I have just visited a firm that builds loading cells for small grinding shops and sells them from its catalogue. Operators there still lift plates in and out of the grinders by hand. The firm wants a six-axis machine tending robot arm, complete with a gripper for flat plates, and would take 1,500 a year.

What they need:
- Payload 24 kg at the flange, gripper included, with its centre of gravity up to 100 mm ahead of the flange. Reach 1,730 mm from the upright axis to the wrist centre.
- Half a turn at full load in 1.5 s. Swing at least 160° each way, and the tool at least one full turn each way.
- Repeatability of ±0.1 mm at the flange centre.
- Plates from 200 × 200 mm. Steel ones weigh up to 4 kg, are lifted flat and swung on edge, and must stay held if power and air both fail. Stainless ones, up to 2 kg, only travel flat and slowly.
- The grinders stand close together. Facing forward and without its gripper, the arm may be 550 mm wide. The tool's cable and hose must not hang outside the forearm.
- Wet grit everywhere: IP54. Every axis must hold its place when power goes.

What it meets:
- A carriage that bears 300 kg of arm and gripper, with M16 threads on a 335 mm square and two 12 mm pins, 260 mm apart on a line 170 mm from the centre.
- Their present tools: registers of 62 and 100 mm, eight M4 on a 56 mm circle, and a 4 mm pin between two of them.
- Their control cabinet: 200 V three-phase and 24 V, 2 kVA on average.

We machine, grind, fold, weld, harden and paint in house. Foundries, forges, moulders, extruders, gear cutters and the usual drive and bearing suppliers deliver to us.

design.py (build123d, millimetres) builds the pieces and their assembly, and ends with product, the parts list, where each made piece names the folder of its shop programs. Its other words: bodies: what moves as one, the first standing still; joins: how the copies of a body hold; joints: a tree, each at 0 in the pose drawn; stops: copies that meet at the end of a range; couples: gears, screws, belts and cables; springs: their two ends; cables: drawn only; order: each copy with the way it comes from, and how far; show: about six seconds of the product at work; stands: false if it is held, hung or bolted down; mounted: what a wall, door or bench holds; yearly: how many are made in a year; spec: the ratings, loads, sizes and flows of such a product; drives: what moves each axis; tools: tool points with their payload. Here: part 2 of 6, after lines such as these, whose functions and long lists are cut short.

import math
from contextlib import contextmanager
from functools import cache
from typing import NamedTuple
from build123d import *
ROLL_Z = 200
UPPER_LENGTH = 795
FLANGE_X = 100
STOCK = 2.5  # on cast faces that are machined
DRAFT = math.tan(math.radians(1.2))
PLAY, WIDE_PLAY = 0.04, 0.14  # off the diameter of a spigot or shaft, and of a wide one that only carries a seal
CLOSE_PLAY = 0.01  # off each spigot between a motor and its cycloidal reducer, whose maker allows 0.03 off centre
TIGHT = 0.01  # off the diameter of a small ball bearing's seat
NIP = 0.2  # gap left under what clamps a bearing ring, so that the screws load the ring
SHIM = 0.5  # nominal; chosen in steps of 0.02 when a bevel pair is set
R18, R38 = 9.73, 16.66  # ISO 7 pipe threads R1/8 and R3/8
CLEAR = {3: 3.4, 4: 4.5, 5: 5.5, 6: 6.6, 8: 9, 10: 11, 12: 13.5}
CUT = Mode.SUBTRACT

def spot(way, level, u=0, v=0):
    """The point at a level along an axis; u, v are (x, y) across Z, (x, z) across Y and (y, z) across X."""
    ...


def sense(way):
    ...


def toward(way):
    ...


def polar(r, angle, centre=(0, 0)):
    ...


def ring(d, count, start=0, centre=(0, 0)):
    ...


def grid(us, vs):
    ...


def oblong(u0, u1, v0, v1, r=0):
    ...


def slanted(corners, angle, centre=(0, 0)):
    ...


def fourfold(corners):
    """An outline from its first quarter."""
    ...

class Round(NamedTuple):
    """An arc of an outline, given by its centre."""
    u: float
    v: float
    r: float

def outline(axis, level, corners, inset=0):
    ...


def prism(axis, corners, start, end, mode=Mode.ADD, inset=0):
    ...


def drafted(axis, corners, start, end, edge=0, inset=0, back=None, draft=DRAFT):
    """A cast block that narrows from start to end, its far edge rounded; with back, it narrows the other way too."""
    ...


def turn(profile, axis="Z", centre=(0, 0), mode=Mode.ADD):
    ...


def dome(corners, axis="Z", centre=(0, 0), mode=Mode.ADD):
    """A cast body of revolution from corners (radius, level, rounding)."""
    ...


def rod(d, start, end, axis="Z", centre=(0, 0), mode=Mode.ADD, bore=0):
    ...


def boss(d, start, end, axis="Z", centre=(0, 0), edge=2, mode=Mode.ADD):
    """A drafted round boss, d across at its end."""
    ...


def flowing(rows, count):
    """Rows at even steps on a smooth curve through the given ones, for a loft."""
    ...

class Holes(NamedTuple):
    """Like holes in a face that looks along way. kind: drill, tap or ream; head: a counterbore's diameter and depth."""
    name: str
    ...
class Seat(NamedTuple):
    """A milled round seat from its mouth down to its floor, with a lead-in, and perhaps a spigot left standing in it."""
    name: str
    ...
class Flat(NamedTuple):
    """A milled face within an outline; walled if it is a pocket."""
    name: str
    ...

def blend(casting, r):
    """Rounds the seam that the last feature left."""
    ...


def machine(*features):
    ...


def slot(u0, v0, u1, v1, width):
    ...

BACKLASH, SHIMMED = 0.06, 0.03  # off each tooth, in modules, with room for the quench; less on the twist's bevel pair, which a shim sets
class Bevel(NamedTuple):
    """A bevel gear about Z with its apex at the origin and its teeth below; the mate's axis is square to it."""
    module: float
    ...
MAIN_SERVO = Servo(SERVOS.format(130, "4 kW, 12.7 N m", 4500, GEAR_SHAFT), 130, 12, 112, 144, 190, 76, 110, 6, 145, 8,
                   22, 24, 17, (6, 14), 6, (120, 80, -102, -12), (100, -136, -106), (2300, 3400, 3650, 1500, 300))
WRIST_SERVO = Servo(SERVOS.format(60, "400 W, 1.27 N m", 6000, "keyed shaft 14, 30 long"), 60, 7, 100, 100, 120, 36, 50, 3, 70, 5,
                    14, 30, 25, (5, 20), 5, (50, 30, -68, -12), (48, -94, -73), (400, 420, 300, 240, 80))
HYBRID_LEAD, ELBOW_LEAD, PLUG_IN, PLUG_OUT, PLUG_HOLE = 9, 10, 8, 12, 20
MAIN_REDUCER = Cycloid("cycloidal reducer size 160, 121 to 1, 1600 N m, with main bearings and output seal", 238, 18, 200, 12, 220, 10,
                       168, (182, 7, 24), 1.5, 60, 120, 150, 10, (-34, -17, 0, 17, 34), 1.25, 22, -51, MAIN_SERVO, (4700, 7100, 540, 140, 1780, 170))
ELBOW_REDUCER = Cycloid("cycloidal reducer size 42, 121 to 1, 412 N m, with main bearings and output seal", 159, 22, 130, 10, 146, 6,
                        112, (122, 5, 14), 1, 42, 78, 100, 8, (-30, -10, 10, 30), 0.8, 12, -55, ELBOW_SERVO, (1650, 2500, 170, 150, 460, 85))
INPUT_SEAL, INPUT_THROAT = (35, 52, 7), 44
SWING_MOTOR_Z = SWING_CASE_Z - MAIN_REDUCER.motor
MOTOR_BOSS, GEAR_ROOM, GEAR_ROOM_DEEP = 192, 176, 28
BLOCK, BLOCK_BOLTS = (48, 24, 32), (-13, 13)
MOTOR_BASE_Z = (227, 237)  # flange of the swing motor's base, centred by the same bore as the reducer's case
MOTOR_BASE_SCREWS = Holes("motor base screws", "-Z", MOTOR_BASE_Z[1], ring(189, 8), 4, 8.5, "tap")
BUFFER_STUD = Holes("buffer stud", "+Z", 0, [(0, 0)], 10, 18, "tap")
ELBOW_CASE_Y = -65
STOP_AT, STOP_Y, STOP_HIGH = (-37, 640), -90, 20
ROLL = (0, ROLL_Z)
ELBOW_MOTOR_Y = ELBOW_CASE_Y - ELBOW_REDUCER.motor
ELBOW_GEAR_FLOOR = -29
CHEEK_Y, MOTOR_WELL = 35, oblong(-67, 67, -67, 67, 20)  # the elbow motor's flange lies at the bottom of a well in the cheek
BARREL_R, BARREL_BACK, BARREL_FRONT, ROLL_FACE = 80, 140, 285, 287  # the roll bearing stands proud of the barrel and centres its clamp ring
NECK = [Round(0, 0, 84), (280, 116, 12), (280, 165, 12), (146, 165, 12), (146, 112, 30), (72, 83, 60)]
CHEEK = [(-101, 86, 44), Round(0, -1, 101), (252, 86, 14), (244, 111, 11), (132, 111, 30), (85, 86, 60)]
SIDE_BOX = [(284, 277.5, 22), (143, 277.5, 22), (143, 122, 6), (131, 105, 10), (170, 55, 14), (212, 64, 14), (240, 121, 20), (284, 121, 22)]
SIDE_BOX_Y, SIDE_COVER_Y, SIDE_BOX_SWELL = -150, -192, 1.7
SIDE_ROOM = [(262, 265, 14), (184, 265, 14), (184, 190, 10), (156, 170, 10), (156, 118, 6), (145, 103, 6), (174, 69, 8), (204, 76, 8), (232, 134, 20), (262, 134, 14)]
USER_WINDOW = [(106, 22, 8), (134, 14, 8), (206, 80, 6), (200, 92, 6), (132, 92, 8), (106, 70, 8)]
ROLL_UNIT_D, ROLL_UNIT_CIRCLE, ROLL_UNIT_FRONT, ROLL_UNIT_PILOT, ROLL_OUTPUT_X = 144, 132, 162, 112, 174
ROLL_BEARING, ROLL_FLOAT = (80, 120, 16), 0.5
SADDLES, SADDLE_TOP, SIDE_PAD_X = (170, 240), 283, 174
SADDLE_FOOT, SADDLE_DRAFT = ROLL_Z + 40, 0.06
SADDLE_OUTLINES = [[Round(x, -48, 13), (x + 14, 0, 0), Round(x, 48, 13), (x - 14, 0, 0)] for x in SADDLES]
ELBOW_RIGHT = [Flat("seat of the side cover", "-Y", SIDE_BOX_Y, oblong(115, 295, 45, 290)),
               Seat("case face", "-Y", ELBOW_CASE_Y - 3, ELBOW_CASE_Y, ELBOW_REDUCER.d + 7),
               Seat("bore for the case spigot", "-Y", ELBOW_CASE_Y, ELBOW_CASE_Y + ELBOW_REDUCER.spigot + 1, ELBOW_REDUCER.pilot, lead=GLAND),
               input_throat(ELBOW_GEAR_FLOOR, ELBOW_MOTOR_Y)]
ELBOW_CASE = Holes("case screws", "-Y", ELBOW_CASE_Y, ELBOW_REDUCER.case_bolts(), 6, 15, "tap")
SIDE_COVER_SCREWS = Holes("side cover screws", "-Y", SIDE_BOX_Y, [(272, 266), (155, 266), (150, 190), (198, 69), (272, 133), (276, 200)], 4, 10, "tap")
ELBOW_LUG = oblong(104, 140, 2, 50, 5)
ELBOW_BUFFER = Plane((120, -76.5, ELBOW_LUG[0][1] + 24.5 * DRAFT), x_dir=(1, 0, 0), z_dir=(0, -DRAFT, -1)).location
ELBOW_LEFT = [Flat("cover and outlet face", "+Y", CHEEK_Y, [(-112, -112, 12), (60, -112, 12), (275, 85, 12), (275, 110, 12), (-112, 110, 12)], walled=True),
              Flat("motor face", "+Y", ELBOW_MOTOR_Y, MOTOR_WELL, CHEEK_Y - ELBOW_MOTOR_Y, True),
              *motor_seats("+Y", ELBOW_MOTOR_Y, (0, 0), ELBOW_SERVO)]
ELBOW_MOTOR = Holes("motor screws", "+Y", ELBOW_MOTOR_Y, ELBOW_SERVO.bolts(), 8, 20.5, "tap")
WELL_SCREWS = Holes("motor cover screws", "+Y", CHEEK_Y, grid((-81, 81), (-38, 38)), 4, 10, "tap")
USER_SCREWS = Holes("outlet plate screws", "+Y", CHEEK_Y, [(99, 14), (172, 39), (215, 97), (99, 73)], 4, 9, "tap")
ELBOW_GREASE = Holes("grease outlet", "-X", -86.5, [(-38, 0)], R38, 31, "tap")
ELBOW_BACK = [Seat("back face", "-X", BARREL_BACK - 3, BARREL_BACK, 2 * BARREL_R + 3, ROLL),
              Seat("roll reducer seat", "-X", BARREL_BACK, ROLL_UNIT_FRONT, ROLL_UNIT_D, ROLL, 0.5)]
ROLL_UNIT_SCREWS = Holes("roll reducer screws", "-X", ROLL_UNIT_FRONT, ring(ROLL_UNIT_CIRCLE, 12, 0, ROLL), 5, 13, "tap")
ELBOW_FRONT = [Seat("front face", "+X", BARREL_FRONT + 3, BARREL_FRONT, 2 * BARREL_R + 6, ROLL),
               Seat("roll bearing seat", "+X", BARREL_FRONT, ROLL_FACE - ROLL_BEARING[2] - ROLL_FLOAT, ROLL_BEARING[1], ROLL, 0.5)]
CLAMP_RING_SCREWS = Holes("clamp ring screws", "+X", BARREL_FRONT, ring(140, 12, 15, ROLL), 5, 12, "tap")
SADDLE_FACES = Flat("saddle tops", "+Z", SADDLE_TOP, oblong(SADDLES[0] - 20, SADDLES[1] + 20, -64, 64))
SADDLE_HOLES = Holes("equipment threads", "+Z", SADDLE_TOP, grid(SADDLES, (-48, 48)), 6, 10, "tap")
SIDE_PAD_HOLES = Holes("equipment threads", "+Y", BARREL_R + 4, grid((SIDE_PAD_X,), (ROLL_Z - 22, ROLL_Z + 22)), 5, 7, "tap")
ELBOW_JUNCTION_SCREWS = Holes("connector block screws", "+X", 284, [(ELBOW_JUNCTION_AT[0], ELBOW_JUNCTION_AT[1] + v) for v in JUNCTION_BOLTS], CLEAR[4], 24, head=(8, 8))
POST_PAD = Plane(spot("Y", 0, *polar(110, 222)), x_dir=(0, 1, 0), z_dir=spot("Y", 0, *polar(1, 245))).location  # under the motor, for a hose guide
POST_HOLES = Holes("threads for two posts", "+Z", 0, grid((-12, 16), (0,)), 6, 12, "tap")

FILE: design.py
ROLL_LEAD_WAY = Holes("way for the roll motor's lead", "-X", 143, [(-136, 150)], PLUG_HOLE, 16)
# the harness enters the side cover over the box's nose, which carries its clamp
NOSE = [spot("Y", 0, *corner[:2]) for corner in SIDE_BOX[3:5]]
NOSE_EDGE, SPOUT_Y = (NOSE[0] - NOSE[1]).normalized(), -171
NOSE_WAY = NOSE_EDGE.cross(toward("+Y"))
SPOUT = Plane((NOSE[0] + NOSE[1]) / 2 + NOSE_WAY * (SIDE_BOX_SWELL + SPOUT_Y * DRAFT) + spot("Y", SPOUT_Y), x_dir=NOSE_EDGE, z_dir=NOSE_WAY + spot("Y", -DRAFT)).location
NOSE_SCREWS = Holes("harness clamp screws", "+Z", 0, grid((-12, 12), (34,)), 5, 13, "tap")
SLANTED_HOLES = [(POST_PAD, POST_HOLES), (SPOUT, NOSE_SCREWS), (ELBOW_BUFFER, BUFFER_STUD)]


@cache
def elbow_skin():
    with BuildPart() as skin:
        add(drafted("Y", NECK, 0, ELBOW_CASE_Y + 2, 9, back=CHEEK_Y - 4))
        rod(2 * BARREL_R, BARREL_BACK - STOCK, BARREL_FRONT + STOCK, "X", ROLL)
        blend(skin, 8)
        ridge = drafted("Y", oblong(BARREL_BACK, BARREL_FRONT, ROLL_Z, SADDLE_TOP + STOCK), 0, 80, back=-80)
        for saddle in SADDLE_OUTLINES:
            add(drafted("Z", saddle, SADDLE_FOOT, SADDLE_TOP + 5, draft=SADDLE_DRAFT) & ridge)
            blend(skin, 3)
        add(drafted("Y", slot(SIDE_PAD_X, ROLL_Z - 28, SIDE_PAD_X, ROLL_Z + 28, 28), 60, BARREL_R + 4, 1.5, draft=0.1))
        blend(skin, 2.5)
        add(drafted("Y", CHEEK, 0, CHEEK_Y + STOCK, 9, back=-18))
        boss(ELBOW_REDUCER.d + 2, -20, ELBOW_CASE_Y - STOCK, "Y")
        add(drafted("Y", SIDE_BOX, 0, SIDE_BOX_Y - STOCK, inset=-SIDE_BOX_SWELL))
        add(drafted("Y", ELBOW_LUG, -52, -88, 2))
        add(drafted("Y", oblong(267, 282, 232, 254, 3), 50, 76, 1.5))  # pad of the roll's home mark
        add(drafted("Y", oblong(-86.5, -60, -17, 17, 5), 0, -56, 3))  # pad of the grease outlet
        pad = [(POST_PAD * Pos(0, v, w)).position for v, w in ((-12, 0), (12, 0), (12, -34), (-12, -34))]
        add(drafted("Y", [(p.X, p.Z, 4) for p in pad], 0, 27, 2, back=-23))
    return skin.part


@cache
def elbow_room():
    """The barrel's cable chamber, the side box and the hollow neck: one core."""
    with BuildPart() as room:
        prism("Y", SIDE_ROOM, SIDE_BOX_Y - 5, -30)
        rod(2 * BARREL_R - 4, BARREL_BACK, 183, "X", ROLL, CUT)
        dome([(0, BARREL_BACK - 5, 0), (ROLL_UNIT_D / 2 - STOCK, BARREL_BACK - 5, 0), (ROLL_UNIT_D / 2 - STOCK, ROLL_UNIT_FRONT - STOCK, 0),
              (58, ROLL_UNIT_FRONT - STOCK, 0), (58, 181, 2), (71, 181, 5), (71, 264, 5), (54, 264, 2), (54, BARREL_FRONT + 5, 0), (0, BARREL_FRONT + 5, 0)], "X", ROLL)
        prism("Y", USER_WINDOW, -52, CHEEK_Y + 5)
        prism("Y", oblong(79, 120, 22, 70, 6), -42, 16)
        prism("Y", [(190, 80, 6), (232, 108, 6), (232, 150, 6), (190, 150, 6)], -35, 18)
    return room.part


@cache
def elbow_casting():
    with BuildPart() as elbow:
        add(elbow_skin())
        add(elbow_room(), mode=CUT)
        boss(120, ELBOW_CASE_Y - 5, ELBOW_GEAR_FLOOR, "Y", edge=6, mode=CUT)  # gear room
        add(drafted("Y", MOTOR_WELL, CHEEK_Y + 5, ELBOW_MOTOR_Y + STOCK, inset=-1.5), mode=CUT)
    return elbow.part


def make_elbow_housing():
    with BuildPart() as elbow:
        add(elbow_casting())
        machine(*ELBOW_RIGHT, ELBOW_CASE, SIDE_COVER_SCREWS, *ELBOW_LEFT, ELBOW_MOTOR, WELL_SCREWS, USER_SCREWS, ELBOW_GREASE)
        machine(*ELBOW_BACK, ROLL_UNIT_SCREWS, *ELBOW_FRONT, CLAMP_RING_SCREWS, SADDLE_FACES, SADDLE_HOLES, SIDE_PAD_HOLES, ELBOW_JUNCTION_SCREWS, ROLL_LEAD_WAY)
        add([pad * cutter for pad, holes in SLANTED_HOLES for cutter in holes.cutters()], mode=CUT)
    return elbow.part


# ---------------------------------------------------------------- cover of the side box
SIDE_COVER_FLANGE, COVER_STOCK = 5, 1.5
SIDE_CROWN = [(269, 273, 44), (157, 273, 44), (157, 128, 8), (134, 105, 14), (168, 62, 14), (216, 125, 14), (269, 125, 40)]
NOTCH_HALF = 15
SIDE_NOTCH = Flat("notch for the harness", "+Y", SPOUT_Y - NOTCH_HALF,  # open to the joint face, so that the cover lifts off the harness
                  [(p.X, p.Z, 7) for p in ((SPOUT * Pos(u, 0, w)).position for u, w, _ in oblong(-NOTCH_HALF, NOTCH_HALF, -22, 9))], 39, True)
SIDE_COVER_FACE = Flat("joint face", "+Y", SIDE_BOX_Y, oblong(115, 295, 45, 290))
SIDE_COVER_HOLES = Holes("screw holes", "+Y", SIDE_BOX_Y, SIDE_COVER_SCREWS.spots, CLEAR[4], SIDE_COVER_FLANGE + 0.5)


@cache
def side_cover_casting():
    with BuildPart() as cover:
        add(drafted("Y", SIDE_BOX, SIDE_BOX_Y + COVER_STOCK, SIDE_BOX_Y - SIDE_COVER_FLANGE, 1, 1.5))
        add(drafted("Y", SIDE_CROWN, SIDE_BOX_Y - 1, SIDE_COVER_Y, 9, draft=0.06))
        add(drafted("Y", [(178, 163, 10), (242, 163, 24), (242, 227, 24), (178, 227, 10)], SIDE_COVER_Y + 1, SIDE_COVER_Y - 1, draft=0.5))  # raised panel
        add(drafted("Y", [(186, 182, 4), (169, 136, 7), (216, 149, 4)], SIDE_COVER_Y + 1, SIDE_COVER_Y - 2, draft=0.5))  # facet toward the nose
        add(drafted("Y", SIDE_CROWN, SIDE_BOX_Y + 2, SIDE_COVER_Y + 4.5, 4.5, 4.5, draft=0.06), mode=CUT)
    return cover.part


def make_side_box_cover():
    with BuildPart() as cover:
        add(side_cover_casting())
        machine(SIDE_COVER_FACE, SIDE_COVER_HOLES, SIDE_NOTCH)
    return cover.part


# ---------------------------------------------------------------- gear case behind the barrel: origin where the roll motor's axis meets the roll axis
ROLL_MOTOR_X, ROLL_MOTOR_Y = 90, -68
CASE_FACE, CASE_BACK = BARREL_BACK - ROLL_MOTOR_X, 2
CASE_R, PASSAGE, LINER_D = 74.5, 50, 54
CASE_ANGLES = (30, 90, 180, 270, 330)  # of the reducer's screws that hold the case too
CASE_INSIDE = [Flat("joint face", "+X", CASE_FACE, oblong(-85, 85, -85, 85)),
               Seat("pilot on the reducer", "+X", CASE_FACE, CASE_FACE - 5, ROLL_UNIT_PILOT, lead=0.5),
               Seat("room for the bevel wheel", "+X", CASE_FACE - 5, 18, 104),
               Seat("liner seat", "+X", 18, CASE_BACK + 3, LINER_D, lead=0.5),
               Seat("passage", "+X", CASE_BACK + 3, CASE_BACK - 1, PASSAGE)]
CASE_SCREWS = Holes("case screws", "-X", 10, [polar(ROLL_UNIT_CIRCLE / 2, a) for a in CASE_ANGLES], CLEAR[5], 42, head=(10, 32))
CASE_PLATE_Y, PINION_ROOM = -57, 64
CASE_SIDE = [Flat("seat of the motor plate", "-Y", CASE_PLATE_Y, oblong(-56, 37, -76, 76, 9), 23, True),
             Seat("room for the pinion", "-Y", CASE_PLATE_Y, -33, PINION_ROOM, lead=0.5)]
CASE_PLATE_SCREWS = Holes("motor plate screws", "-Y", CASE_PLATE_Y, grid((-22, 22), (-50, 50)), 5, 10.5, "tap")
CASE_PADS = (0, 75)  # angles of the squared pads that carry the grease ports
CASE_GREASE = Holes("grease ports", "-X", CASE_BACK + 1, [polar(44, a) for a in CASE_PADS], R18, 17, "tap")
CASE_BOX_HOLES = Holes("threads for a lead clip", "-X", -40, grid((-40,), (9, 24)), 4, 5, "tap")  # blind, short of the greased room


@cache
def gear_case_casting():
    with BuildPart() as case:
        dome([(0, CASE_BACK, 0), (33, CASE_BACK, 2), (35, 11, 3), (62, 11, 14), (CASE_R - 0.6, 28, 8), (CASE_R, CASE_FACE + STOCK, 0), (0, CASE_FACE + STOCK, 0)], "X")
        with BuildPart():  # the box that carries the motor
            prism("Y", [(-40, -60, 20), (CASE_FACE + STOCK, -62, 0), (CASE_FACE + STOCK, 62, 0), (-40, 60, 20)], -70, -20)
            add(drafted("X", oblong(CASE_PLATE_Y - 4, -27, -70, 70), CASE_FACE + STOCK, -45), mode=Mode.INTERSECT)
        boss(92, 20, CASE_BACK + 4, "X", edge=3)
        for angle in CASE_PADS:
            add(drafted("X", slanted(oblong(28, 58, -13, 13, 5), angle), 20, CASE_GREASE.level, 2))
        boss(97, CASE_FACE + STOCK + 1, 18 + STOCK, "X", mode=CUT)
    return case.part


def make_roll_gear_case():
    with BuildPart() as case:
        add(gear_case_casting())
        machine(*CASE_INSIDE, CASE_SCREWS, *CASE_SIDE, CASE_PLATE_SCREWS, CASE_GREASE, CASE_BOX_HOLES)
    return case.part


# ================================================================ upper arm: origin at the wrist centre
ARM_ROOT, THROAT_X = -497, -480
FORK_LEFT, FORK_RIGHT, FORK_GAP = 84, -77, 66
LEFT_COVER_Y, RIGHT_COVER_Y, COVER_FLANGE, COVER_WALL = 97, -85, 4, 3
CROWN_WALL, CROWN_STOCK = 2.5, 2.5  # the flatter cover is cast thicker, so that it fills
FORK = [Round(0, 0, 58), (-278, 119, 300), (-452, 119, 24), (ARM_ROOT + 3, 80, 24), (ARM_ROOT + 3, -24, 24), (-418, -24, 40), (-335, 16, 150)]
FORK_RIM, FORK_BOUNDS = 10, oblong(-505, 65, -65, 125)
LEFT_FLOOR, RIGHT_FLOOR = 72, -70.5  # of the belt rooms
BEND_MOTOR_Y, TWIST_MOTOR_Y, RIGHT_DECK, WRIST_MOTOR_Z = 58, -47, -56, 76
HUMP = [(-232, 12, 8), (-232, 98, 8), (-280, 108, 200), (-448, 108, 14), (-483, 75, 14), (-483, -13, 14), (-421, -13, 40), (-336, 27, 150)]
THROAT_ROWS = [(THROAT_X, 47, 39), (-360, 48, 39), (-270, 49, 39), (-215, 52, 62), (-160, 58, 92)]  # x, half width, roof
FORK_SLOT = [(70, -FORK_GAP, 0), (70, FORK_GAP, 0), (-125, FORK_GAP, 150), (-190, 40, 48), (-190, -40, 48), (-125, -FORK_GAP, 150)]
BELT_PITCH = 3


class Belt(NamedTuple):
    """A toothed belt from a wrist motor to the bend axis."""
    teeth: int
    width: float
    driver: int
    driven: int

    @property
    def radii(self):
        return [n * BELT_PITCH / math.tau for n in (self.driven, self.driver)]

    @property
    def span(self):
        free = (self.teeth - (self.driver + self.driven) / 2) * BELT_PITCH
        return (free + math.sqrt(free ** 2 - 8 * (self.radii[0] - self.radii[1]) ** 2)) / 4

    @property
    def motor(self):
        return -math.sqrt(self.span ** 2 - WRIST_MOTOR_Z ** 2), WRIST_MOTOR_Z


BEND_BELT, TWIST_BELT = Belt(250, 9, 40, 40), Belt(320, 9, 28, 80)  # they bear 170 N; bend pulls 59 N rated and 128 at the peak, twist 54 and 134
MOTOR_PLATE, MOTOR_PLATE_THICK, MOTOR_PLATE_SLOTS = [(-50, -30, 4), (38, -30, 4), (61, -20, 4), (61, 30, 4), (-50, 30, 4)], 5, grid((-41, 53), (-18, 14))
BEND_UNIT_D, BEND_FLANGE_D, BEND_CIRCLE = 80, 95, 88
ROOT_FACE = ROLL_FACE - UPPER_LENGTH
ROOT_BOLTS, ROOT_DOWEL = [polar(33, side * a) for side in (1, -1) for a in range(45, 136, 30)], [polar(33, 270)]
LEAD_Y, LEAD_SLOT, DUCT_X = 32.5, (11, 24), -460  # slots that pass a lead with its plug, into closed ducts long enough to lift it out into the belt rooms
LEAD_SLOTS = [slot(y, (LEAD_SLOT[0] - LEAD_SLOT[1]) / 2, y, (LEAD_SLOT[1] - LEAD_SLOT[0]) / 2, LEAD_SLOT[0]) for y in (LEAD_Y, -LEAD_Y)]
FACE_SEAL = (100, 110, 5)
BEARINGS = {"688": (8, 16, 5), "6900": (10, 22, 6), "6902": (15, 28, 7)}
BEARING_SEATS = {name: od - TIGHT for name, (_, od, _) in BEARINGS.items()}
TRUNNION_BEARING = (40, 52, 7)  # 6808, the wrist's own bearing in the right cheek: it takes 1.3 kN at the roll's peak and bears 3.4
COVER_SPOTS = [polar(52.5, 5), polar(52.5, -55), (-55, -42), (-145, -21.5), (-235, -1), (-322, 13), (-420, -18), (-488.5, 15), (-466, 98.5),
               (-348, 114), (-244, 106.5), (-172, 91), (-98, 75), (-25, 59.5)]
FORK_ROOT = [Flat("end of the spigot", "-X", ROOT_FACE, oblong(-60, 60, -60, 60)),
             Seat("seal track", "-X", ROOT_FACE, ARM_ROOT, 160, lead=1.5, spigot=FACE_SEAL[0]),
             Seat("pilot on the roll shaft", "-X", ROOT_FACE, ROOT_FACE + 3, ROLL_BEARING[0], lead=0.5),
             Seat("passage", "-X", ROOT_FACE + 3, DUCT_X + 10, PASSAGE)]
FORK_LEAD_SLOTS = [Flat("slot for a motor lead", "-X", DUCT_X, way, DUCT_X - ROOT_FACE - 3, True) for way in LEAD_SLOTS]
FORK_ROOT_HOLES = [Holes("root screws", "-X", ROOT_FACE + 3, ROOT_BOLTS, CLEAR[6], 26), Holes("dowel", "-X", ROOT_FACE + 3, ROOT_DOWEL, 4, 6, "ream")]
FORK_LEFT_SEATS = [Flat("left rim", "+Y", FORK_LEFT, FORK_BOUNDS),
                   Seat("seat of the reducer's flange", "+Y", FORK_LEFT, LEFT_FLOOR, BEND_FLANGE_D + 1),
                   Seat("bore for the reducer", "+Y", LEFT_FLOOR, FORK_GAP - 1, BEND_UNIT_D, lead=0.5)]
FORK_RIGHT_SEATS = [Flat("right rim", "-Y", FORK_RIGHT, FORK_BOUNDS),
                    Seat("face round the trunnion", "-Y", FORK_RIGHT, RIGHT_FLOOR, 86),
                    Flat("track of the belt", "-Y", RIGHT_FLOOR, [(4, -42, 10), (12, 41, 10), (-245, 77, 10), (-245, 19, 10)], walled=True),
                    Seat("trunnion bearing seat", "-Y", RIGHT_FLOOR, -FORK_GAP + 1, TRUNNION_BEARING[1] - TIGHT, lead=0.3)]
BEND_UNIT_SCREWS = Holes("bend reducer screws", "+Y", LEFT_FLOOR, ring(BEND_CIRCLE, 12), 3, 7.5, "tap")
LEFT_COVER_SCREWS = Holes("left cover screws", "+Y", FORK_LEFT, COVER_SPOTS, 4, 7.5, "tap")
RIGHT_COVER_SCREWS = Holes("right cover screws", "-Y", FORK_RIGHT, COVER_SPOTS, 4, 7.5, "tap")
MOTOR_SEAT = [(-58, -31, 6.5), (40, -31, 6.5), (70, -18.5, 6.5), (70, 31, 6.5), (-58, 31, 6.5)]  # takes a motor plate over the travel of its slots
BEND_MOTOR_SEAT = Flat("seat of the bend motor plate", "+Y", BEND_MOTOR_Y, [(BEND_BELT.motor[0] + u, WRIST_MOTOR_Z - v, r) for u, v, r in MOTOR_SEAT[::-1]],
                       FORK_LEFT - BEND_MOTOR_Y, True)
TWIST_MOTOR_SEAT = Flat("seat of the twist motor plate", "-Y", TWIST_MOTOR_Y, [(TWIST_BELT.motor[0] - u, WRIST_MOTOR_Z - v, r) for u, v, r in MOTOR_SEAT],
                        TWIST_MOTOR_Y - FORK_RIGHT, True)
BEND_PLATE_SCREWS = Holes("bend motor plate", "+Y", BEND_MOTOR_Y, [(BEND_BELT.motor[0] + u, WRIST_MOTOR_Z + v) for u, v in MOTOR_PLATE_SLOTS], 4, 10, "tap")
TWIST_PLATE_SCREWS = Holes("twist motor plate", "-Y", TWIST_MOTOR_Y, [(TWIST_BELT.motor[0] - u, WRIST_MOTOR_Z + v) for u, v in MOTOR_PLATE_SLOTS], 4, 10, "tap")
FORK_BACK_HOLES = Holes("threads for the home mark", "-X", ARM_ROOT, grid((74,), (60, 73)), 4, 7, "tap")
WEB_X, CLAMP_SUNK = -348, 5.5  # the web between the motors is notched, so that a clamping screw lies below their seats
FORK_CLAMPS = [Holes("clamping holes", way, sense(way) * 74, [(WEB_X, WRIST_MOTOR_Z), (-204, 82)], 8, 76) for way in ("+Y", "-Y")]
FORK_TOP_HOLES = [Holes("equipment threads", "+Z", top, grid((x,), (-half, half)), 6, 12, "tap") for x, half, top in ((-348, 25, 121.5), (-163, 65, 96))]


@cache
def fork_throat():
    """The arch under the hump and the slot between the cheeks, through which the tool's lines run."""
    with BuildPart() as throat:
        loft([outline("X", x, [(-half, -100, 0), (half, -100, 0), (half, roof, 22), (-half, roof, 22)]) for x, half, roof in flowing(THROAT_ROWS, 13)])
        prism("Z", FORK_SLOT, -99, 130)
        for side in (1, -1):  # walls of the lead ducts
            prism("Z", [(x, side * y, 0) for x, y in ((THROAT_X - 1, 22.5), (DUCT_X + 6, 22.5), (DUCT_X + 35, 49), (THROAT_X - 1, 49))][::side], -16, 16, CUT)
    return throat.part


@cache
def upper_arm_skin():
    with BuildPart() as chin:
        rod(2 * BARREL_R - 8, ARM_ROOT - 2, -380, "X")
        add(drafted("Y", [(-520, -90, 0), (-488, -90, 0), (-395, -8, 0), (-395, 90, 0), (-520, 90, 0)], 0, 90, back=-90), mode=Mode.INTERSECT)
    with BuildPart() as skin:
        add(drafted("Y", FORK, 0, FORK_LEFT + STOCK, inset=-1.7, back=FORK_RIGHT - STOCK))
        add(chin.part)
        rod(FACE_SEAL[0] + 2 * STOCK, ROOT_FACE - STOCK, ARM_ROOT, "X")
        add(drafted("Y", oblong(ARM_ROOT - 0.3, ARM_ROOT + 10, 52, 82, 2), 62, FORK_LEFT + STOCK))  # pad of the roll's home mark
        for rim, floor, deck in ((FORK_LEFT + 3, LEFT_FLOOR + 1.5, BEND_MOTOR_Y + STOCK), (FORK_RIGHT - 3, RIGHT_FLOOR - 2, RIGHT_DECK)):
            add(drafted("Y", FORK, rim, floor, inset=FORK_RIM), mode=CUT)
            add(drafted("Y", HUMP, rim, deck), mode=CUT)
        add(drafted("Y", TWIST_MOTOR_SEAT.corners, RIGHT_DECK - 1, TWIST_MOTOR_Y - STOCK, inset=STOCK), mode=CUT)
        for rim, floor in ((FORK_LEFT, BEND_MOTOR_Y - CLAMP_SUNK), (FORK_RIGHT, TWIST_MOTOR_Y + CLAMP_SUNK)):
            add(drafted("Y", oblong(WEB_X - 12, WEB_X + 12, WRIST_MOTOR_Z - 8, WRIST_MOTOR_Z + 8), rim, floor), mode=CUT)
        for side in (1, -1):  # lead ducts
            with BuildPart(mode=CUT):
                add(drafted("Y", oblong(THROAT_X - 2.3, DUCT_X + 41, -11, 11, 3), side * 62, side * 25))
                prism("Z", [(x, side * y, 0) for x, y in ((ARM_ROOT, 29), (DUCT_X + 1, 29), (DUCT_X + 36, 62), (ARM_ROOT, 62))][::side], -12, 12, Mode.INTERSECT)
        bays = [oblong(x + back, x + front, WRIST_MOTOR_Z - 31.5, WRIST_MOTOR_Z + 31.5, 4) for x, back, front in ((BEND_BELT.motor[0], -34, 45), (TWIST_BELT.motor[0], -45, 34))]
        bays += [[(-480, 45, 4), (-453, 45, 4), (-453, 101, 4), (-480, 75, 4)], [(-240, 60, 4), (-217, 71, 4), (-217, 91, 4), (-240, 95, 4)]]
        for bay in bays:  # for the motors, and two to lighten the hump
            add(drafted("Y", bay, 0, FORK_LEFT + 3, back=FORK_RIGHT - 3, draft=-DRAFT), mode=CUT)
    return skin.part


@cache
def upper_arm_casting():
    with BuildPart() as arm:
        add(upper_arm_skin())
        add(fork_throat(), mode=CUT)
    return arm.part


def make_upper_arm():
    with BuildPart() as arm:
        add(upper_arm_casting())
        machine(*FORK_ROOT, *FORK_ROOT_HOLES, *FORK_LEFT_SEATS, BEND_MOTOR_SEAT, BEND_UNIT_SCREWS, LEFT_COVER_SCREWS, BEND_PLATE_SCREWS)
        machine(*FORK_RIGHT_SEATS, TWIST_MOTOR_SEAT, RIGHT_COVER_SCREWS, TWIST_PLATE_SCREWS, *FORK_LEAD_SLOTS, FORK_BACK_HOLES, *FORK_CLAMPS, *FORK_TOP_HOLES)
    return arm.part


# ---------------------------------------------------------------- belt covers
RIGHT_CROWN = Flat("crown", "-Y", RIGHT_COVER_Y, FORK_BOUNDS)


@cache
def belt_cover_casting(rim, crown, stock=0):
    out = math.copysign(1, crown)
    with BuildPart() as cover:
        add(drafted("Y", FORK, rim - COVER_STOCK * out, rim + COVER_FLANGE * out, 1))
        add(drafted("Y", FORK, rim + (COVER_FLANGE - 1) * out, crown + stock * out, (abs(crown - rim) + stock) / 2, FORK_RIM, draft=0.45))
        add(drafted("Y", FORK, rim - 2 * out, crown - (CROWN_WALL if stock else COVER_WALL) * out, 2, FORK_RIM + 2.5, draft=0.45), mode=CUT)
    return cover.part


def belt_cover_cuts(rim):
    way = "-Y" if rim > 0 else "+Y"
    return [Flat("joint face", way, rim, FORK_BOUNDS, 2), Holes("screw holes", way, rim, COVER_SPOTS, CLEAR[4], COVER_FLANGE + 0.5)]


def make_left_belt_cover():
    with BuildPart() as cover:
        add(belt_cover_casting(FORK_LEFT, LEFT_COVER_Y))
        machine(*belt_cover_cuts(FORK_LEFT))
    return cover.part


def make_right_belt_cover():
    with BuildPart() as cover:
        add(belt_cover_casting(FORK_RIGHT, RIGHT_COVER_Y, CROWN_STOCK))
        machine(*belt_cover_cuts(FORK_RIGHT), RIGHT_CROWN)
    return cover.part


# ================================================================ wrist body: origin at the wrist centre
WRIST_HALF, PRONG_R, PRONG_GAP, HEAD_BACK, HEAD_FACE = 64, 50, 25.5, 38, 80
GEAR_COVER_Y, BEND_OUTPUT_Y = -57, 37
WRIST_FACE = fourfold([(WRIST_HALF, -19, 50), (WRIST_HALF, 19, 50), (53.5, 40, 6), (58, 58, 8), (40, 53.5, 6)])
TWIST_BEARING, TWIST_SEAT_X, TAIL_SEAL, TAIL_X = (90, 106, 8), 74, (55, 63, 5), 52
TWIST_ROOM, TWIST_SHOULDER, TAIL_BOSS = 101, 94, 70  # diameters that bear on the outer and the inner ring, and round the tail seal
SPUR_MODULE, SPUR_PINION, SPUR_WHEEL = 0.8, 18, 77
LAYSHAFT = (SPUR_MODULE * (SPUR_PINION + SPUR_WHEEL) / 2, 0)

SPUR_FLOOR, TWIST_INNER_Y = -49, -36
NEEDLE_BEARING = (9, 13, 8)  # HK0908; the bevel pinion lies between it and a 6902, which take 1.4 and 1.2 kN at the peak and bear 3.8 and 2.3
NEEDLE_TRACK = NEEDLE_BEARING[0] - 0.03  # hardened and ground journals that slide into the needles
BEND_TAIL_Y, BEND_FLOAT = BEND_OUTPUT_Y - BEARINGS["688"][2], 0.5  # the 688's outer ring is a slip fit in its H7 seat, so far off the floor
BEND_OUTPUT_BOLTS, BEND_OUTPUT_PIN = ring(48, 8, 22.5), ring(48, 1)  # the pilot centres, the pin clocks, and friction holds 190 N m on greasy faces
WRIST_FRONT = [Flat("front face", "+X", HEAD_FACE, oblong(-70, 70, -70, 70)),
               Seat("twist bearing seat", "+X", HEAD_FACE, TWIST_SEAT_X, TWIST_BEARING[1], lead=0.5),
               Seat("room for the bevel wheel", "+X", TWIST_SEAT_X, TAIL_X, TWIST_ROOM),
               Seat("tail seal seat", "+X", TAIL_X, TAIL_X - TAIL_SEAL[2], TAIL_SEAL[1], lead=0.5),
               Seat("passage", "+X", TAIL_X - TAIL_SEAL[2], HEAD_BACK - 1, PASSAGE)]
TEETH_ROOM = Seat("room for its teeth", "+X", TAIL_X, 45, TWIST_ROOM, spigot=TAIL_BOSS)
FACE_RING_SCREWS = Holes("face ring screws", "+X", HEAD_FACE, ring(122, 12, 15), 3, 7.5, "tap")  # evenly and close round the split outer ring
WRIST_LEFT = [Flat("left face", "+Y", WRIST_HALF, oblong(-55, 90, -68, 68), 5),
              Seat("cup for the reducer", "+Y", WRIST_HALF, BEND_OUTPUT_Y + 2, BEND_UNIT_D + 3, lead=0.5),
              Seat("pilot for its output", "+Y", BEND_OUTPUT_Y + 2, BEND_OUTPUT_Y, 60, lead=0.3),
              Seat("bend shaft bearing seat", "+Y", BEND_OUTPUT_Y, BEND_TAIL_Y - BEND_FLOAT, BEARINGS["688"][1], lead=0.5),
              Seat("relief under it", "+Y", BEND_TAIL_Y - BEND_FLOAT, BEND_TAIL_Y - 1, 13)]
BEND_OUTPUT_SCREWS = Holes("reducer output screws", "+Y", BEND_OUTPUT_Y, BEND_OUTPUT_BOLTS, 6, 13.5, "tap")
BEND_OUTPUT_DOWEL = Holes("reducer output pin", "+Y", BEND_OUTPUT_Y, BEND_OUTPUT_PIN, 4, 6, "ream")
WRIST_RIGHT = [Flat("seat of the gear cover", "-Y", GEAR_COVER_Y, oblong(-55, TWIST_SEAT_X, -70, 70, 10), 8, True),
               Seat("room for the spur wheel", "-Y", GEAR_COVER_Y, SPUR_FLOOR, 65, LAYSHAFT),
               Seat("room round the input shaft", "-Y", GEAR_COVER_Y, SPUR_FLOOR, 34),
               Seat("input bearing seat", "-Y", SPUR_FLOOR, SPUR_FLOOR + NEEDLE_BEARING[2], NEEDLE_BEARING[1] - 2 * TIGHT, lead=0.3),
               Seat("room for the bevel pinion", "-Y", SPUR_FLOOR, TWIST_INNER_Y, 29, LAYSHAFT),
               Seat("needle bearing seat", "-Y", TWIST_INNER_Y, TWIST_INNER_Y + NEEDLE_BEARING[2], NEEDLE_BEARING[1] - 2 * TIGHT, LAYSHAFT, 0.3)]
GEAR_WINDOW = Flat("window between the gear rooms", "-Y", SPUR_FLOOR + 3,  # leaves no feather edge to break off into the teeth
                   [(36, -18, 4), (65, -18, 4), (69, -9, 4), (69, 9, 4), (65, 18, 4), (36, 18, 4)], 3, True)
# Grease crosses each room: the bend's from the left prong through the cup to the bearing cap, the twist's from the spur wheel to the head
WRIST_PORTS = [Holes("bend grease inlet", "+Z", PRONG_R + 0.5, [(0, 31.5)], 6, 9, "tap"), Holes("twist grease inlet", "+Z", PRONG_R + 1.5, [(LAYSHAFT[0], -51)], 6, 9, "tap"),
               Holes("twist grease outlet", "-Z", -WRIST_HALF, [(64, 0)], 6, 16, "tap")]
WRIST_DRILLINGS = [Holes("bend grease way", "+Z", WRIST_PORTS[0].level, WRIST_PORTS[0].spots, 4, 40.5), Holes("twist grease way", "+Z", WRIST_PORTS[1].level, WRIST_PORTS[1].spots, 4, 20),
                   Holes("grease way into the cup", "+Y", BEND_OUTPUT_Y, [(0, 13)], 3.5, 5.5)]
GEAR_COVER_SCREWS = Holes("gear cover screws", "-Y", GEAR_COVER_Y, [(u, s * v) for u, v in ((-38, 20), (10, 43), (66, 39)) for s in (-1, 1)], 3, 8, "tap")
GEAR_COVER_DOWELS = Holes("gear cover dowels", "-Y", GEAR_COVER_Y, [(-20, 36), (40, -43)], 4, 6, "ream")


@cache
def wrist_casting():
    front = HEAD_FACE + STOCK
    with BuildPart() as wrist:
        prism("Y", [Round(0, 0, PRONG_R), (front, -PRONG_R - 2, 0), (front, PRONG_R + 2, 0)], -70, 70)
        prism("Z", [(-60, -PRONG_GAP - 1.2, 0), (HEAD_BACK + 20, -PRONG_GAP, 0), (HEAD_BACK + 20, PRONG_GAP, 0), (-60, PRONG_GAP + 1.2, 0)], -70, 70, CUT)
        add(drafted("X", oblong(GEAR_COVER_Y - 4, WRIST_HALF + 4, -70, 70), front, -PRONG_R - 1), mode=Mode.INTERSECT)
        with BuildPart():
            add(drafted("X", WRIST_FACE, front, HEAD_BACK - 1))
            dome([(0, HEAD_BACK, 0), (54, HEAD_BACK, 20), (84, 68, 0), (84, front, 0), (0, front, 0)], "X", mode=Mode.INTERSECT)
        boss(TWIST_ROOM - 7, front + 1, TAIL_X + STOCK, "X", mode=CUT)
    return wrist.part


def make_wrist_body():
    with BuildPart() as wrist:
        add(wrist_casting())
        machine(*WRIST_FRONT, TEETH_ROOM, FACE_RING_SCREWS, *WRIST_LEFT, BEND_OUTPUT_SCREWS, BEND_OUTPUT_DOWEL)
        machine(*WRIST_RIGHT, GEAR_WINDOW, GEAR_COVER_SCREWS, GEAR_COVER_DOWELS, *WRIST_PORTS, *WRIST_DRILLINGS)
    return wrist.part


# ================================================================ milled pieces
FACE_RING_X, FACE_SEAL_X, FACE_RING_BACK = FLANGE_X - 6, 85.5, HEAD_FACE + NIP / 2
FACE_RING_FRONT = [Seat("recess round the flange", "+X", FACE_RING_X, FACE_SEAL_X + FACE_SEAL[2], 113),
                   Seat("seal seat", "+X", FACE_SEAL_X + FACE_SEAL[2], FACE_SEAL_X, FACE_SEAL[1], lead=0.5),
                   Seat("bore", "+X", FACE_SEAL_X, HEAD_FACE - 0.5, TWIST_ROOM + 0.5)]
FACE_RING_HOLES = Holes("screws", "+X", FACE_RING_X, FACE_RING_SCREWS.spots, CLEAR[3], 15.5, head=(6, 4))
FACE_RING_PILOT = Seat("pilot on the bearing", "-X", FACE_RING_BACK, TWIST_SEAT_X + TWIST_BEARING[2], TWIST_BEARING[1], lead=0.3)
GEAR_COVER = [Round(0, 0, PRONG_R), (TWIST_SEAT_X - 0.5, -PRONG_R - 2, 3), (TWIST_SEAT_X - 0.5, PRONG_R + 2, 3)]
LAY_BEARING_Y, TWIST_SEAL, BEND_SEAL, ROLL_SEAL = (-55.5, -62.5), (12, 19, 5), (18, 28, 5), (25, 35, 5)
TRUNNION_SPIGOT, TRUNNION_LAND, TRUNNION_SEAT = 24, 44, WRIST_HALF + 0.5  # the land carries the trunnion and its bearing's inner ring
GEAR_COVER_INSIDE = [Seat("bore for the trunnion", "+Y", GEAR_COVER_Y, -TRUNNION_SEAT - 0.5, TRUNNION_SPIGOT, lead=0.3),
                     Seat("layshaft bearing seat", "+Y", GEAR_COVER_Y, LAY_BEARING_Y[1], BEARING_SEATS["6902"], LAYSHAFT, 0.3),
                     Seat("relief under it", "+Y", LAY_BEARING_Y[1], LAY_BEARING_Y[1] - 0.3, 23, LAYSHAFT)]
GEAR_COVER_FACE = Seat("face round the trunnion's land", "-Y", -TRUNNION_SEAT, -WRIST_HALF, 184, spigot=TRUNNION_LAND)
TRUNNION_SCREWS = Holes("trunnion screws", "-Y", -TRUNNION_SEAT, ring(31, 6), 3, 9, "tap")
GEAR_COVER_PINS = Holes("dowels", "+Y", GEAR_COVER_Y, GEAR_COVER_DOWELS.spots, 4, 7.5, "ream")
GEAR_COVER_HOLES = Holes("screws", "-Y", -WRIST_HALF, GEAR_COVER_SCREWS.spots, CLEAR[3], 7.5, head=(6.5, 3))


def make_wrist_face_ring():
    with BuildPart() as face_ring:
        prism("X", WRIST_FACE, FACE_RING_BACK, FACE_RING_X)
        machine(*FACE_RING_FRONT, FACE_RING_HOLES, FACE_RING_PILOT)
    return face_ring.part


def make_wrist_gear_cover():
    with BuildPart() as cover:
        prism("Y", GEAR_COVER, GEAR_COVER_Y, -TRUNNION_SEAT)
        machine(*GEAR_COVER_INSIDE, GEAR_COVER_FACE, GEAR_COVER_PINS, GEAR_COVER_HOLES, TRUNNION_SCREWS)
    return cover.part


# The roll motor's plate, the motor's face on z = 0: its bore centres the motor, its spigot the plate, and a shim under it sets the pinion's depth.
ROLL_PLATE = [(-40, -60, 20), (30, -60, 6), (36, 0, 60), (30, 60, 6), (-40, 60, 20)]
ROLL_PLATE_THICK, ROLL_PLATE_TOP = CASE_PLATE_Y - SHIM - ROLL_MOTOR_Y, 15
ROLL_PLATE_FRONT = [Seat("joint face and spigot", "+Z", ROLL_PLATE_TOP, ROLL_PLATE_THICK, 150, lead=0.5, spigot=PINION_ROOM - PLAY),
                    Seat("seal seat", "+Z", ROLL_PLATE_TOP, ROLL_PLATE_TOP - ROLL_SEAL[2], ROLL_SEAL[1], lead=0.5),
                    Seat("way for the pinion's hub", "+Z", ROLL_PLATE_TOP - ROLL_SEAL[2], -0.5, ROLL_SEAL[0] + 3)]
ROLL_PLATE_PILOT = Seat("motor pilot", "-Z", 0, WRIST_SERVO.nose + 0.5, WRIST_SERVO.pilot, lead=0.5)
ROLL_PLATE_HOLES = [Holes("case screws", "+Z", ROLL_PLATE_THICK, CASE_PLATE_SCREWS.spots, CLEAR[5], ROLL_PLATE_THICK + 0.5),
                    Holes("motor screws", "-Z", 0, WRIST_SERVO.bolts(), 5, ROLL_PLATE_THICK + 2, "tap")]


def make_roll_motor_plate():
    with BuildPart() as plate:
        prism("Z", ROLL_PLATE, 0, ROLL_PLATE_TOP)
        machine(*ROLL_PLATE_FRONT, ROLL_PLATE_PILOT, *ROLL_PLATE_HOLES)
    return plate.part


BLOCK_OUTLINE = oblong(-BLOCK[0] / 2, BLOCK[0] / 2, -BLOCK[1] / 2, BLOCK[1] / 2, 2)


def block_holes(high):
    return Holes("screws", "+Z", high, grid(BLOCK_BOLTS, (0,)), CLEAR[6], high + 0.5)


def block(high):
    with BuildPart() as steel:
        prism("Z", BLOCK_OUTLINE, 0, high)
        machine(block_holes(high))
    return steel.part


def make_zero_block():
    return block(BLOCK[2])


def make_elbow_stop():
    return block(STOP_HIGH)


# ================================================================ turned pieces and gears, about Z
KEYWAY = 0.45  # depth in a hub, in key widths


def turned(profile, *features):
    with BuildPart() as piece:
        turn(profile)
        machine(*features)
    return piece.part


def keyway(d, width, start, end):
    """DIN 6885 keyway in a hub, on +x."""
    prism("Z", oblong(0, d / 2 + KEYWAY * width, -width / 2, width / 2), start, end, CUT)


def keyseat(d, key, middle):
    """DIN 6885 keyseat in a shaft, on +x."""
    width, length = key
    return Flat("keyseat", "+X", d / 2 - 0.6 * width, slot(0, middle - (length - width) / 2, 0, middle + (length - width) / 2, width), 0.6 * width, True)


MOTOR_FLOOR, MOTOR_BASE_R, MOTOR_NECK_R = SWING_MOTOR_Z - MAIN_SERVO.nose - 1, (MAIN_REDUCER.pilot - CLOSE_PLAY) / 2, (GEAR_ROOM - WIDE_PLAY) / 2
MOTOR_BASE = [(83, MOTOR_BASE_Z[0]), (MOTOR_BASE_R, MOTOR_BASE_Z[0]), (MOTOR_BASE_R, MOTOR_BASE_Z[1], 0.5), (MOTOR_NECK_R, MOTOR_BASE_Z[1]),
              (MOTOR_NECK_R, SWING_MOTOR_Z, 1), (MAIN_SERVO.pilot / 2, SWING_MOTOR_Z, 0.5), (MAIN_SERVO.pilot / 2, MOTOR_FLOOR), (INPUT_SEAL[1] / 2, MOTOR_FLOOR, 0.5),
              (INPUT_SEAL[1] / 2, MOTOR_FLOOR - INPUT_SEAL[2]), (INPUT_THROAT / 2, MOTOR_FLOOR - INPUT_SEAL[2]), (INPUT_THROAT / 2, 242), (83, 242)]
MOTOR_BASE_HOLES = Holes("screws", "-Z", MOTOR_BASE_Z[0], MOTOR_BASE_SCREWS.spots, CLEAR[4], 10.5, head=(8, 4.5))
SWING_MOTOR = Holes("motor screws", "+Z", SWING_MOTOR_Z, MAIN_SERVO.bolts(0), 8, 15.5, "tap")
SWING_GREASE = Holes("grease outlet", "+Z", SWING_MOTOR_Z, [polar(76, 135)], R38, 26, "tap")
LINER_SEAL = (LINER_D, 64, 5)
ROLL_SPIGOT, ROLL_OUT_BOLTS = 72, ring(101, 12, 15)
SHAFT_END = ROLL_FACE + 3 - NIP - ROLL_OUTPUT_X
SHAFT_SHOULDER = ROLL_FACE - ROLL_BEARING[2] - ROLL_OUTPUT_X
SHAFT_WAIST = (28, 14, 84)  # radius, from, to: the motor leads wind round it
WAIST_FILLET = 4
ROLL_SHAFT = [(32, -3, 0.5), ((ROLL_SPIGOT - PLAY) / 2, -3, 0.5), ((ROLL_SPIGOT - PLAY) / 2, 0), (55, 0), (55, 8, 0.5), (46, 8), (46, SHAFT_WAIST[1]),
              SHAFT_WAIST[:2], SHAFT_WAIST[::2], (46, SHAFT_WAIST[2]), (46, SHAFT_SHOULDER), (40, SHAFT_SHOULDER), (40, SHAFT_END, 0.5),
              (PASSAGE / 2, SHAFT_END, 0.5), (PASSAGE / 2, 6), (28, 6), (28, 2), (32, 2)]
ROLL_SHAFT_HOLES = [Holes("flange screws", "-Z", 0, ROLL_OUT_BOLTS, CLEAR[4], 8.5), Holes("upper arm screws", "+Z", SHAFT_END, ROOT_BOLTS, 6, 12.5, "tap"),
                    Holes("dowel", "+Z", SHAFT_END, ROOT_DOWEL, 4, 6, "ream")]
SHAFT_LEAD_SLOTS = [Flat("slot for a motor lead", "+Z", SHAFT_WAIST[2] - PLUG_IN - PLUG_OUT, way, SHAFT_END, True) for way in LEAD_SLOTS]  # a plug's length on into the waist
LINER_LENGTH = 84
LINER = [(PASSAGE / 2, 0), (LINER_D / 2 + 0.04, 0, 0.5), (LINER_D / 2 + 0.04, 13), (LINER_D / 2, 14), (LINER_D / 2, LINER_LENGTH, 1), (PASSAGE / 2, LINER_LENGTH, 0.5)]
CLAMP_BACK = BARREL_FRONT - ROLL_FACE
CLAMP_RING = [(52, ROLL_FLOAT), (ROLL_BEARING[1] / 2, ROLL_FLOAT), (ROLL_BEARING[1] / 2, CLAMP_BACK, 0.3), (BARREL_R - 1, CLAMP_BACK, 0.5), (BARREL_R - 1, 9, 1.5),
              (FACE_SEAL[1] / 2, 9, 0.5), (FACE_SEAL[1] / 2, 3.5), (52, 3.5)]
CLAMP_RING_HOLES = Holes("screws", "+Z", 9, [(y, z - ROLL_Z) for y, z in CLAMP_RING_SCREWS.spots], CLEAR[5], 11.5, head=(9.5, 5))
CAP_SEAT_R, CAP_SEAL_R, CAP_Y = BEARING_SEATS["6902"] / 2, BEND_SEAL[1] / 2, LEFT_FLOOR + 5
# The cap's 6902 goes in from outside, and lies between a shoulder and a circlip, which take the wave generator's thrust both ways
CIRCLIP_THICK, CIRCLIP_GROOVE, CIRCLIP_SLOT = 1.2, 29.4, 1.3  # DIN 472, 28 x 1.2
CAP_FLOOR, CAP_SHOULDER, CAP_SPIGOT = -11, 1.2, (33, -3, 0)  # the spigot: radius, from, to
CAP_BACK, CIRCLIP_AT = CAP_FLOOR - CAP_SHOULDER, CAP_FLOOR + BEARINGS["6902"][2]
CAP_GROOVE = (CIRCLIP_AT, CIRCLIP_AT + CIRCLIP_SLOT)
BEARING_CAP = [(12.5, CAP_BACK), (19, CAP_BACK, 0.5), (19, CAP_SPIGOT[1]), (*CAP_SPIGOT[:2], 0.5), CAP_SPIGOT[::2], (BEND_FLANGE_D / 2, 0), (BEND_FLANGE_D / 2, 3, 0.3),
               (CAP_SEAL_R, 3, 0.5), (CAP_SEAL_R, CAP_GROOVE[1]), (CAP_SEAT_R, CAP_GROOVE[0]), (CAP_SEAT_R, CAP_FLOOR), (12.5, CAP_FLOOR)]
BEARING_CAP_HOLES = Holes("screws", "+Z", 3, BEND_UNIT_SCREWS.spots, CLEAR[3], 3.5)
BEND_OUTLET = Holes("grease outlet", "+Z", 3, [(27, 0)], 6, 8, "tap")
STUB_D, STUB_FLAT, TWIST_END = 10, 4, 77.2
# The bend shaft runs in the wrist body and in the cap, with the wave generator pressed and keyed on between them.
# Its pulley is clamped on the collar that the seal runs on, so no screw loads a bearing.
# Both bearings go on at the bench; the 6902 in the cap locates the shaft, and the 688 slides into the wrist body.
GENERATOR_BORE, GENERATOR_KEY, GENERATOR_Y, BEND_COLLAR, BEND_END = 11, (4, 8), (54, CAP_Y + CAP_FLOOR), (CAP_Y + CIRCLIP_AT, CAP_Y + 3), 88.7
SEAT_R, STUB_R, BEND_TAIL_R = GENERATOR_BORE / 2 + TIGHT, STUB_D / 2 - 0.01, (BEARINGS["688"][0] + TIGHT / 2) / 2  # the tail is 8 k5
BEND_SHAFT = [(0, BEND_TAIL_Y), (BEND_TAIL_R, BEND_TAIL_Y, 0.5), (BEND_TAIL_R, BEND_OUTPUT_Y), (5.2, BEND_OUTPUT_Y), (5.2, GENERATOR_Y[0] - 1), (SEAT_R, GENERATOR_Y[0]),
              (SEAT_R, GENERATOR_Y[1]), (7.5, GENERATOR_Y[1], 0.3), (7.5, BEND_COLLAR[0]), (BEND_SEAL[0] / 2, BEND_COLLAR[0]), (BEND_SEAL[0] / 2, BEND_COLLAR[1], 0.6),
              (STUB_R, BEND_COLLAR[1]), (STUB_R, BEND_END, 0.4), (0, BEND_END)]
BEND_SHAFT_END = Holes("end screw", "+Z", BEND_END, [(0, 0)], 5, 10.5, "tap")
BEND_SHAFT_FLATS = [keyseat(GENERATOR_BORE, GENERATOR_KEY, sum(GENERATOR_Y) / 2), Flat("driving flat", "+X", STUB_FLAT, oblong(-9, 9, BEND_COLLAR[1], BEND_END + 4, 3), 1.5, True)]
# The hollow trunnion goes in through the right cheek and is screwed to the wrist. The twist pinion is pressed into its 6900 on the bench,
# and its nose slides into a needle bearing in the wrist body. They bear only its teeth and its belt: 480 and 540 N at the peak, of 1270 and 3800.
TRUNNION_FOOT, TRUNNION_FACE, TWIST_SEAL_AT = 0.5 - GEAR_COVER_Y, TRUNNION_SEAT + TRUNNION_BEARING[2], 59
TWIST_COLLAR = TRUNNION_FACE - BEARINGS["6900"][2]
TRUNNION = [(8, TRUNNION_FOOT), ((TRUNNION_SPIGOT - CLOSE_PLAY) / 2, TRUNNION_FOOT, 0.5), ((TRUNNION_SPIGOT - CLOSE_PLAY) / 2, TRUNNION_SEAT),
            (TRUNNION_BEARING[0] / 2, TRUNNION_SEAT), (TRUNNION_BEARING[0] / 2, TRUNNION_FACE, 0.5), (BEARING_SEATS["6900"] / 2, TRUNNION_FACE, 0.3),
            (BEARING_SEATS["6900"] / 2, TWIST_COLLAR), (TWIST_SEAL[1] / 2, TWIST_COLLAR, 0.3), (TWIST_SEAL[1] / 2, TWIST_SEAL_AT), (8, TWIST_SEAL_AT)]
TRUNNION_HOLES = Holes("screws", "+Z", TRUNNION_FACE, TRUNNION_SCREWS.spots, CLEAR[3], TRUNNION_BEARING[2] + 0.5)
PINION_TEETH, WHEEL_TEETH = (49.5, -GEAR_COVER_Y), (50, 56)
PINION_TIP, WHEEL_TIP = SPUR_MODULE * (SPUR_PINION + 2) / 2, SPUR_MODULE * (SPUR_WHEEL + 2) / 2
TWIST_NOSE = PINION_TEETH[0] - NEEDLE_BEARING[2]
TWIST_SHAFT = [(0, TWIST_NOSE), (NEEDLE_TRACK / 2, TWIST_NOSE, 0.5), (NEEDLE_TRACK / 2, PINION_TEETH[0]),
               (PINION_TIP, PINION_TEETH[0]), (PINION_TIP, PINION_TEETH[1]), (TWIST_SEAL[0] / 2, PINION_TEETH[1]),
               (TWIST_SEAL[0] / 2, TWIST_COLLAR, 0.3), (STUB_D / 2, TWIST_COLLAR), (STUB_D / 2, TWIST_END, 0.4), (0, TWIST_END)]
TWIST_SHAFT_END = Holes("end screw", "+Z", TWIST_END, [(0, 0)], 5, 10.5, "tap")
TWIST_SHAFT_FLAT = Flat("driving flat", "+X", STUB_FLAT, oblong(-9, 9, TRUNNION_FACE - NIP, TWIST_END + 4, 3), 1.5, True)
LAY_SEAT, LAY_PRESS = 18, 0.04  # the spur wheel is pressed on cold, before any bearing: it holds 55 N m, against 20 at the peak
SPUR_HUB = [(15, WHEEL_TEETH[1] - 1), (LAY_SEAT / 2, WHEEL_TEETH[1] - 1, 0.3), (LAY_SEAT / 2, WHEEL_TEETH[0], 0.3)]
SPUR_BLANK = [*SPUR_HUB, (WHEEL_TIP, WHEEL_TEETH[0]), (WHEEL_TIP, WHEEL_TEETH[1]), (SPUR_HUB[0][0], WHEEL_TEETH[1])]
# Each bevel pair is set with its shim after hardening, at its tightest tooth.
ROLL_PINION, ROLL_WHEEL = Bevel(2, 28, 48, 10, BACKLASH, 30), Bevel(2, 48, 28, 10, BACKLASH, -30)
# At the peak of 80 N m the twist pinion has 550 MPa at the root and 1380 on the flank. The flanks stay as quenched, so the spur pair has
# 0.096 of backlash and the bevel pair 0.09, which leave the flange at most 9 arcmin of play
TWIST_PINION, TWIST_WHEEL = Bevel(1.5, 16, 65, 12, SHIMMED), Bevel(1.5, 65, 16, 12, SHIMMED)
MOTOR_HUB = WRIST_SERVO.stub + 0.3
ROLL_PINION_BACK = ROLL_MOTOR_Y + WRIST_SERVO.tip - WRIST_SERVO.stub
ROLL_INPUT_X, ROLL_INPUT_D = 126, 72
ROLL_WHEEL_SEAT = ROLL_MOTOR_X - ROLL_INPUT_X


def bevel_blank(gear, back, bore):
    """Profile of a bevel gear: its back from the bore outward, the rim, and a flat front."""
    front = gear.rim()[-1][1]
    return [*back, *gear.rim(), (bore / 2, front, 0.3) if bore else (0, front)]


ROLL_PINION_FRONT, PINION_HUB = ROLL_PINION_BACK + MOTOR_HUB, ROLL_SEAL[0] / 2
ROLL_PINION_BLANK = [(WRIST_SERVO.shaft / 2, ROLL_PINION_BACK, 0.3), (PINION_HUB, ROLL_PINION_BACK, 1), (PINION_HUB, -52), (ROLL_PINION.rim()[0][0], -52, 0.3), *ROLL_PINION.rim()[:3],
                     (PINION_HUB, ROLL_PINION.rim()[2][1]), (PINION_HUB, ROLL_PINION_FRONT, 0.3), (WRIST_SERVO.shaft / 2, ROLL_PINION_FRONT, 0.3)]
ROLL_WHEEL_BLANK = bevel_blank(ROLL_WHEEL, [(28, ROLL_WHEEL_SEAT), (ROLL_INPUT_D / 2, ROLL_WHEEL_SEAT), (ROLL_INPUT_D / 2, ROLL_WHEEL_SEAT - 3, 0.5),
                                            (ROLL_WHEEL.rim()[0][0], ROLL_WHEEL_SEAT - 3, 0.5)], 56)
ROLL_WHEEL_HOLES = Holes("screws", "+Z", ROLL_WHEEL.rim()[-1][1], ring(64, 8), CLEAR[3], 11.5)
# The twist wheel is dished over the tail seal's boss, and clamps the bearing's inner ring through its shim.
TWIST_WHEEL_BACK, TWIST_WHEEL_WEB, DISH_R = LAYSHAFT[0] + SHIM - TWIST_SEAT_X, 10, TAIL_BOSS / 2 + 1
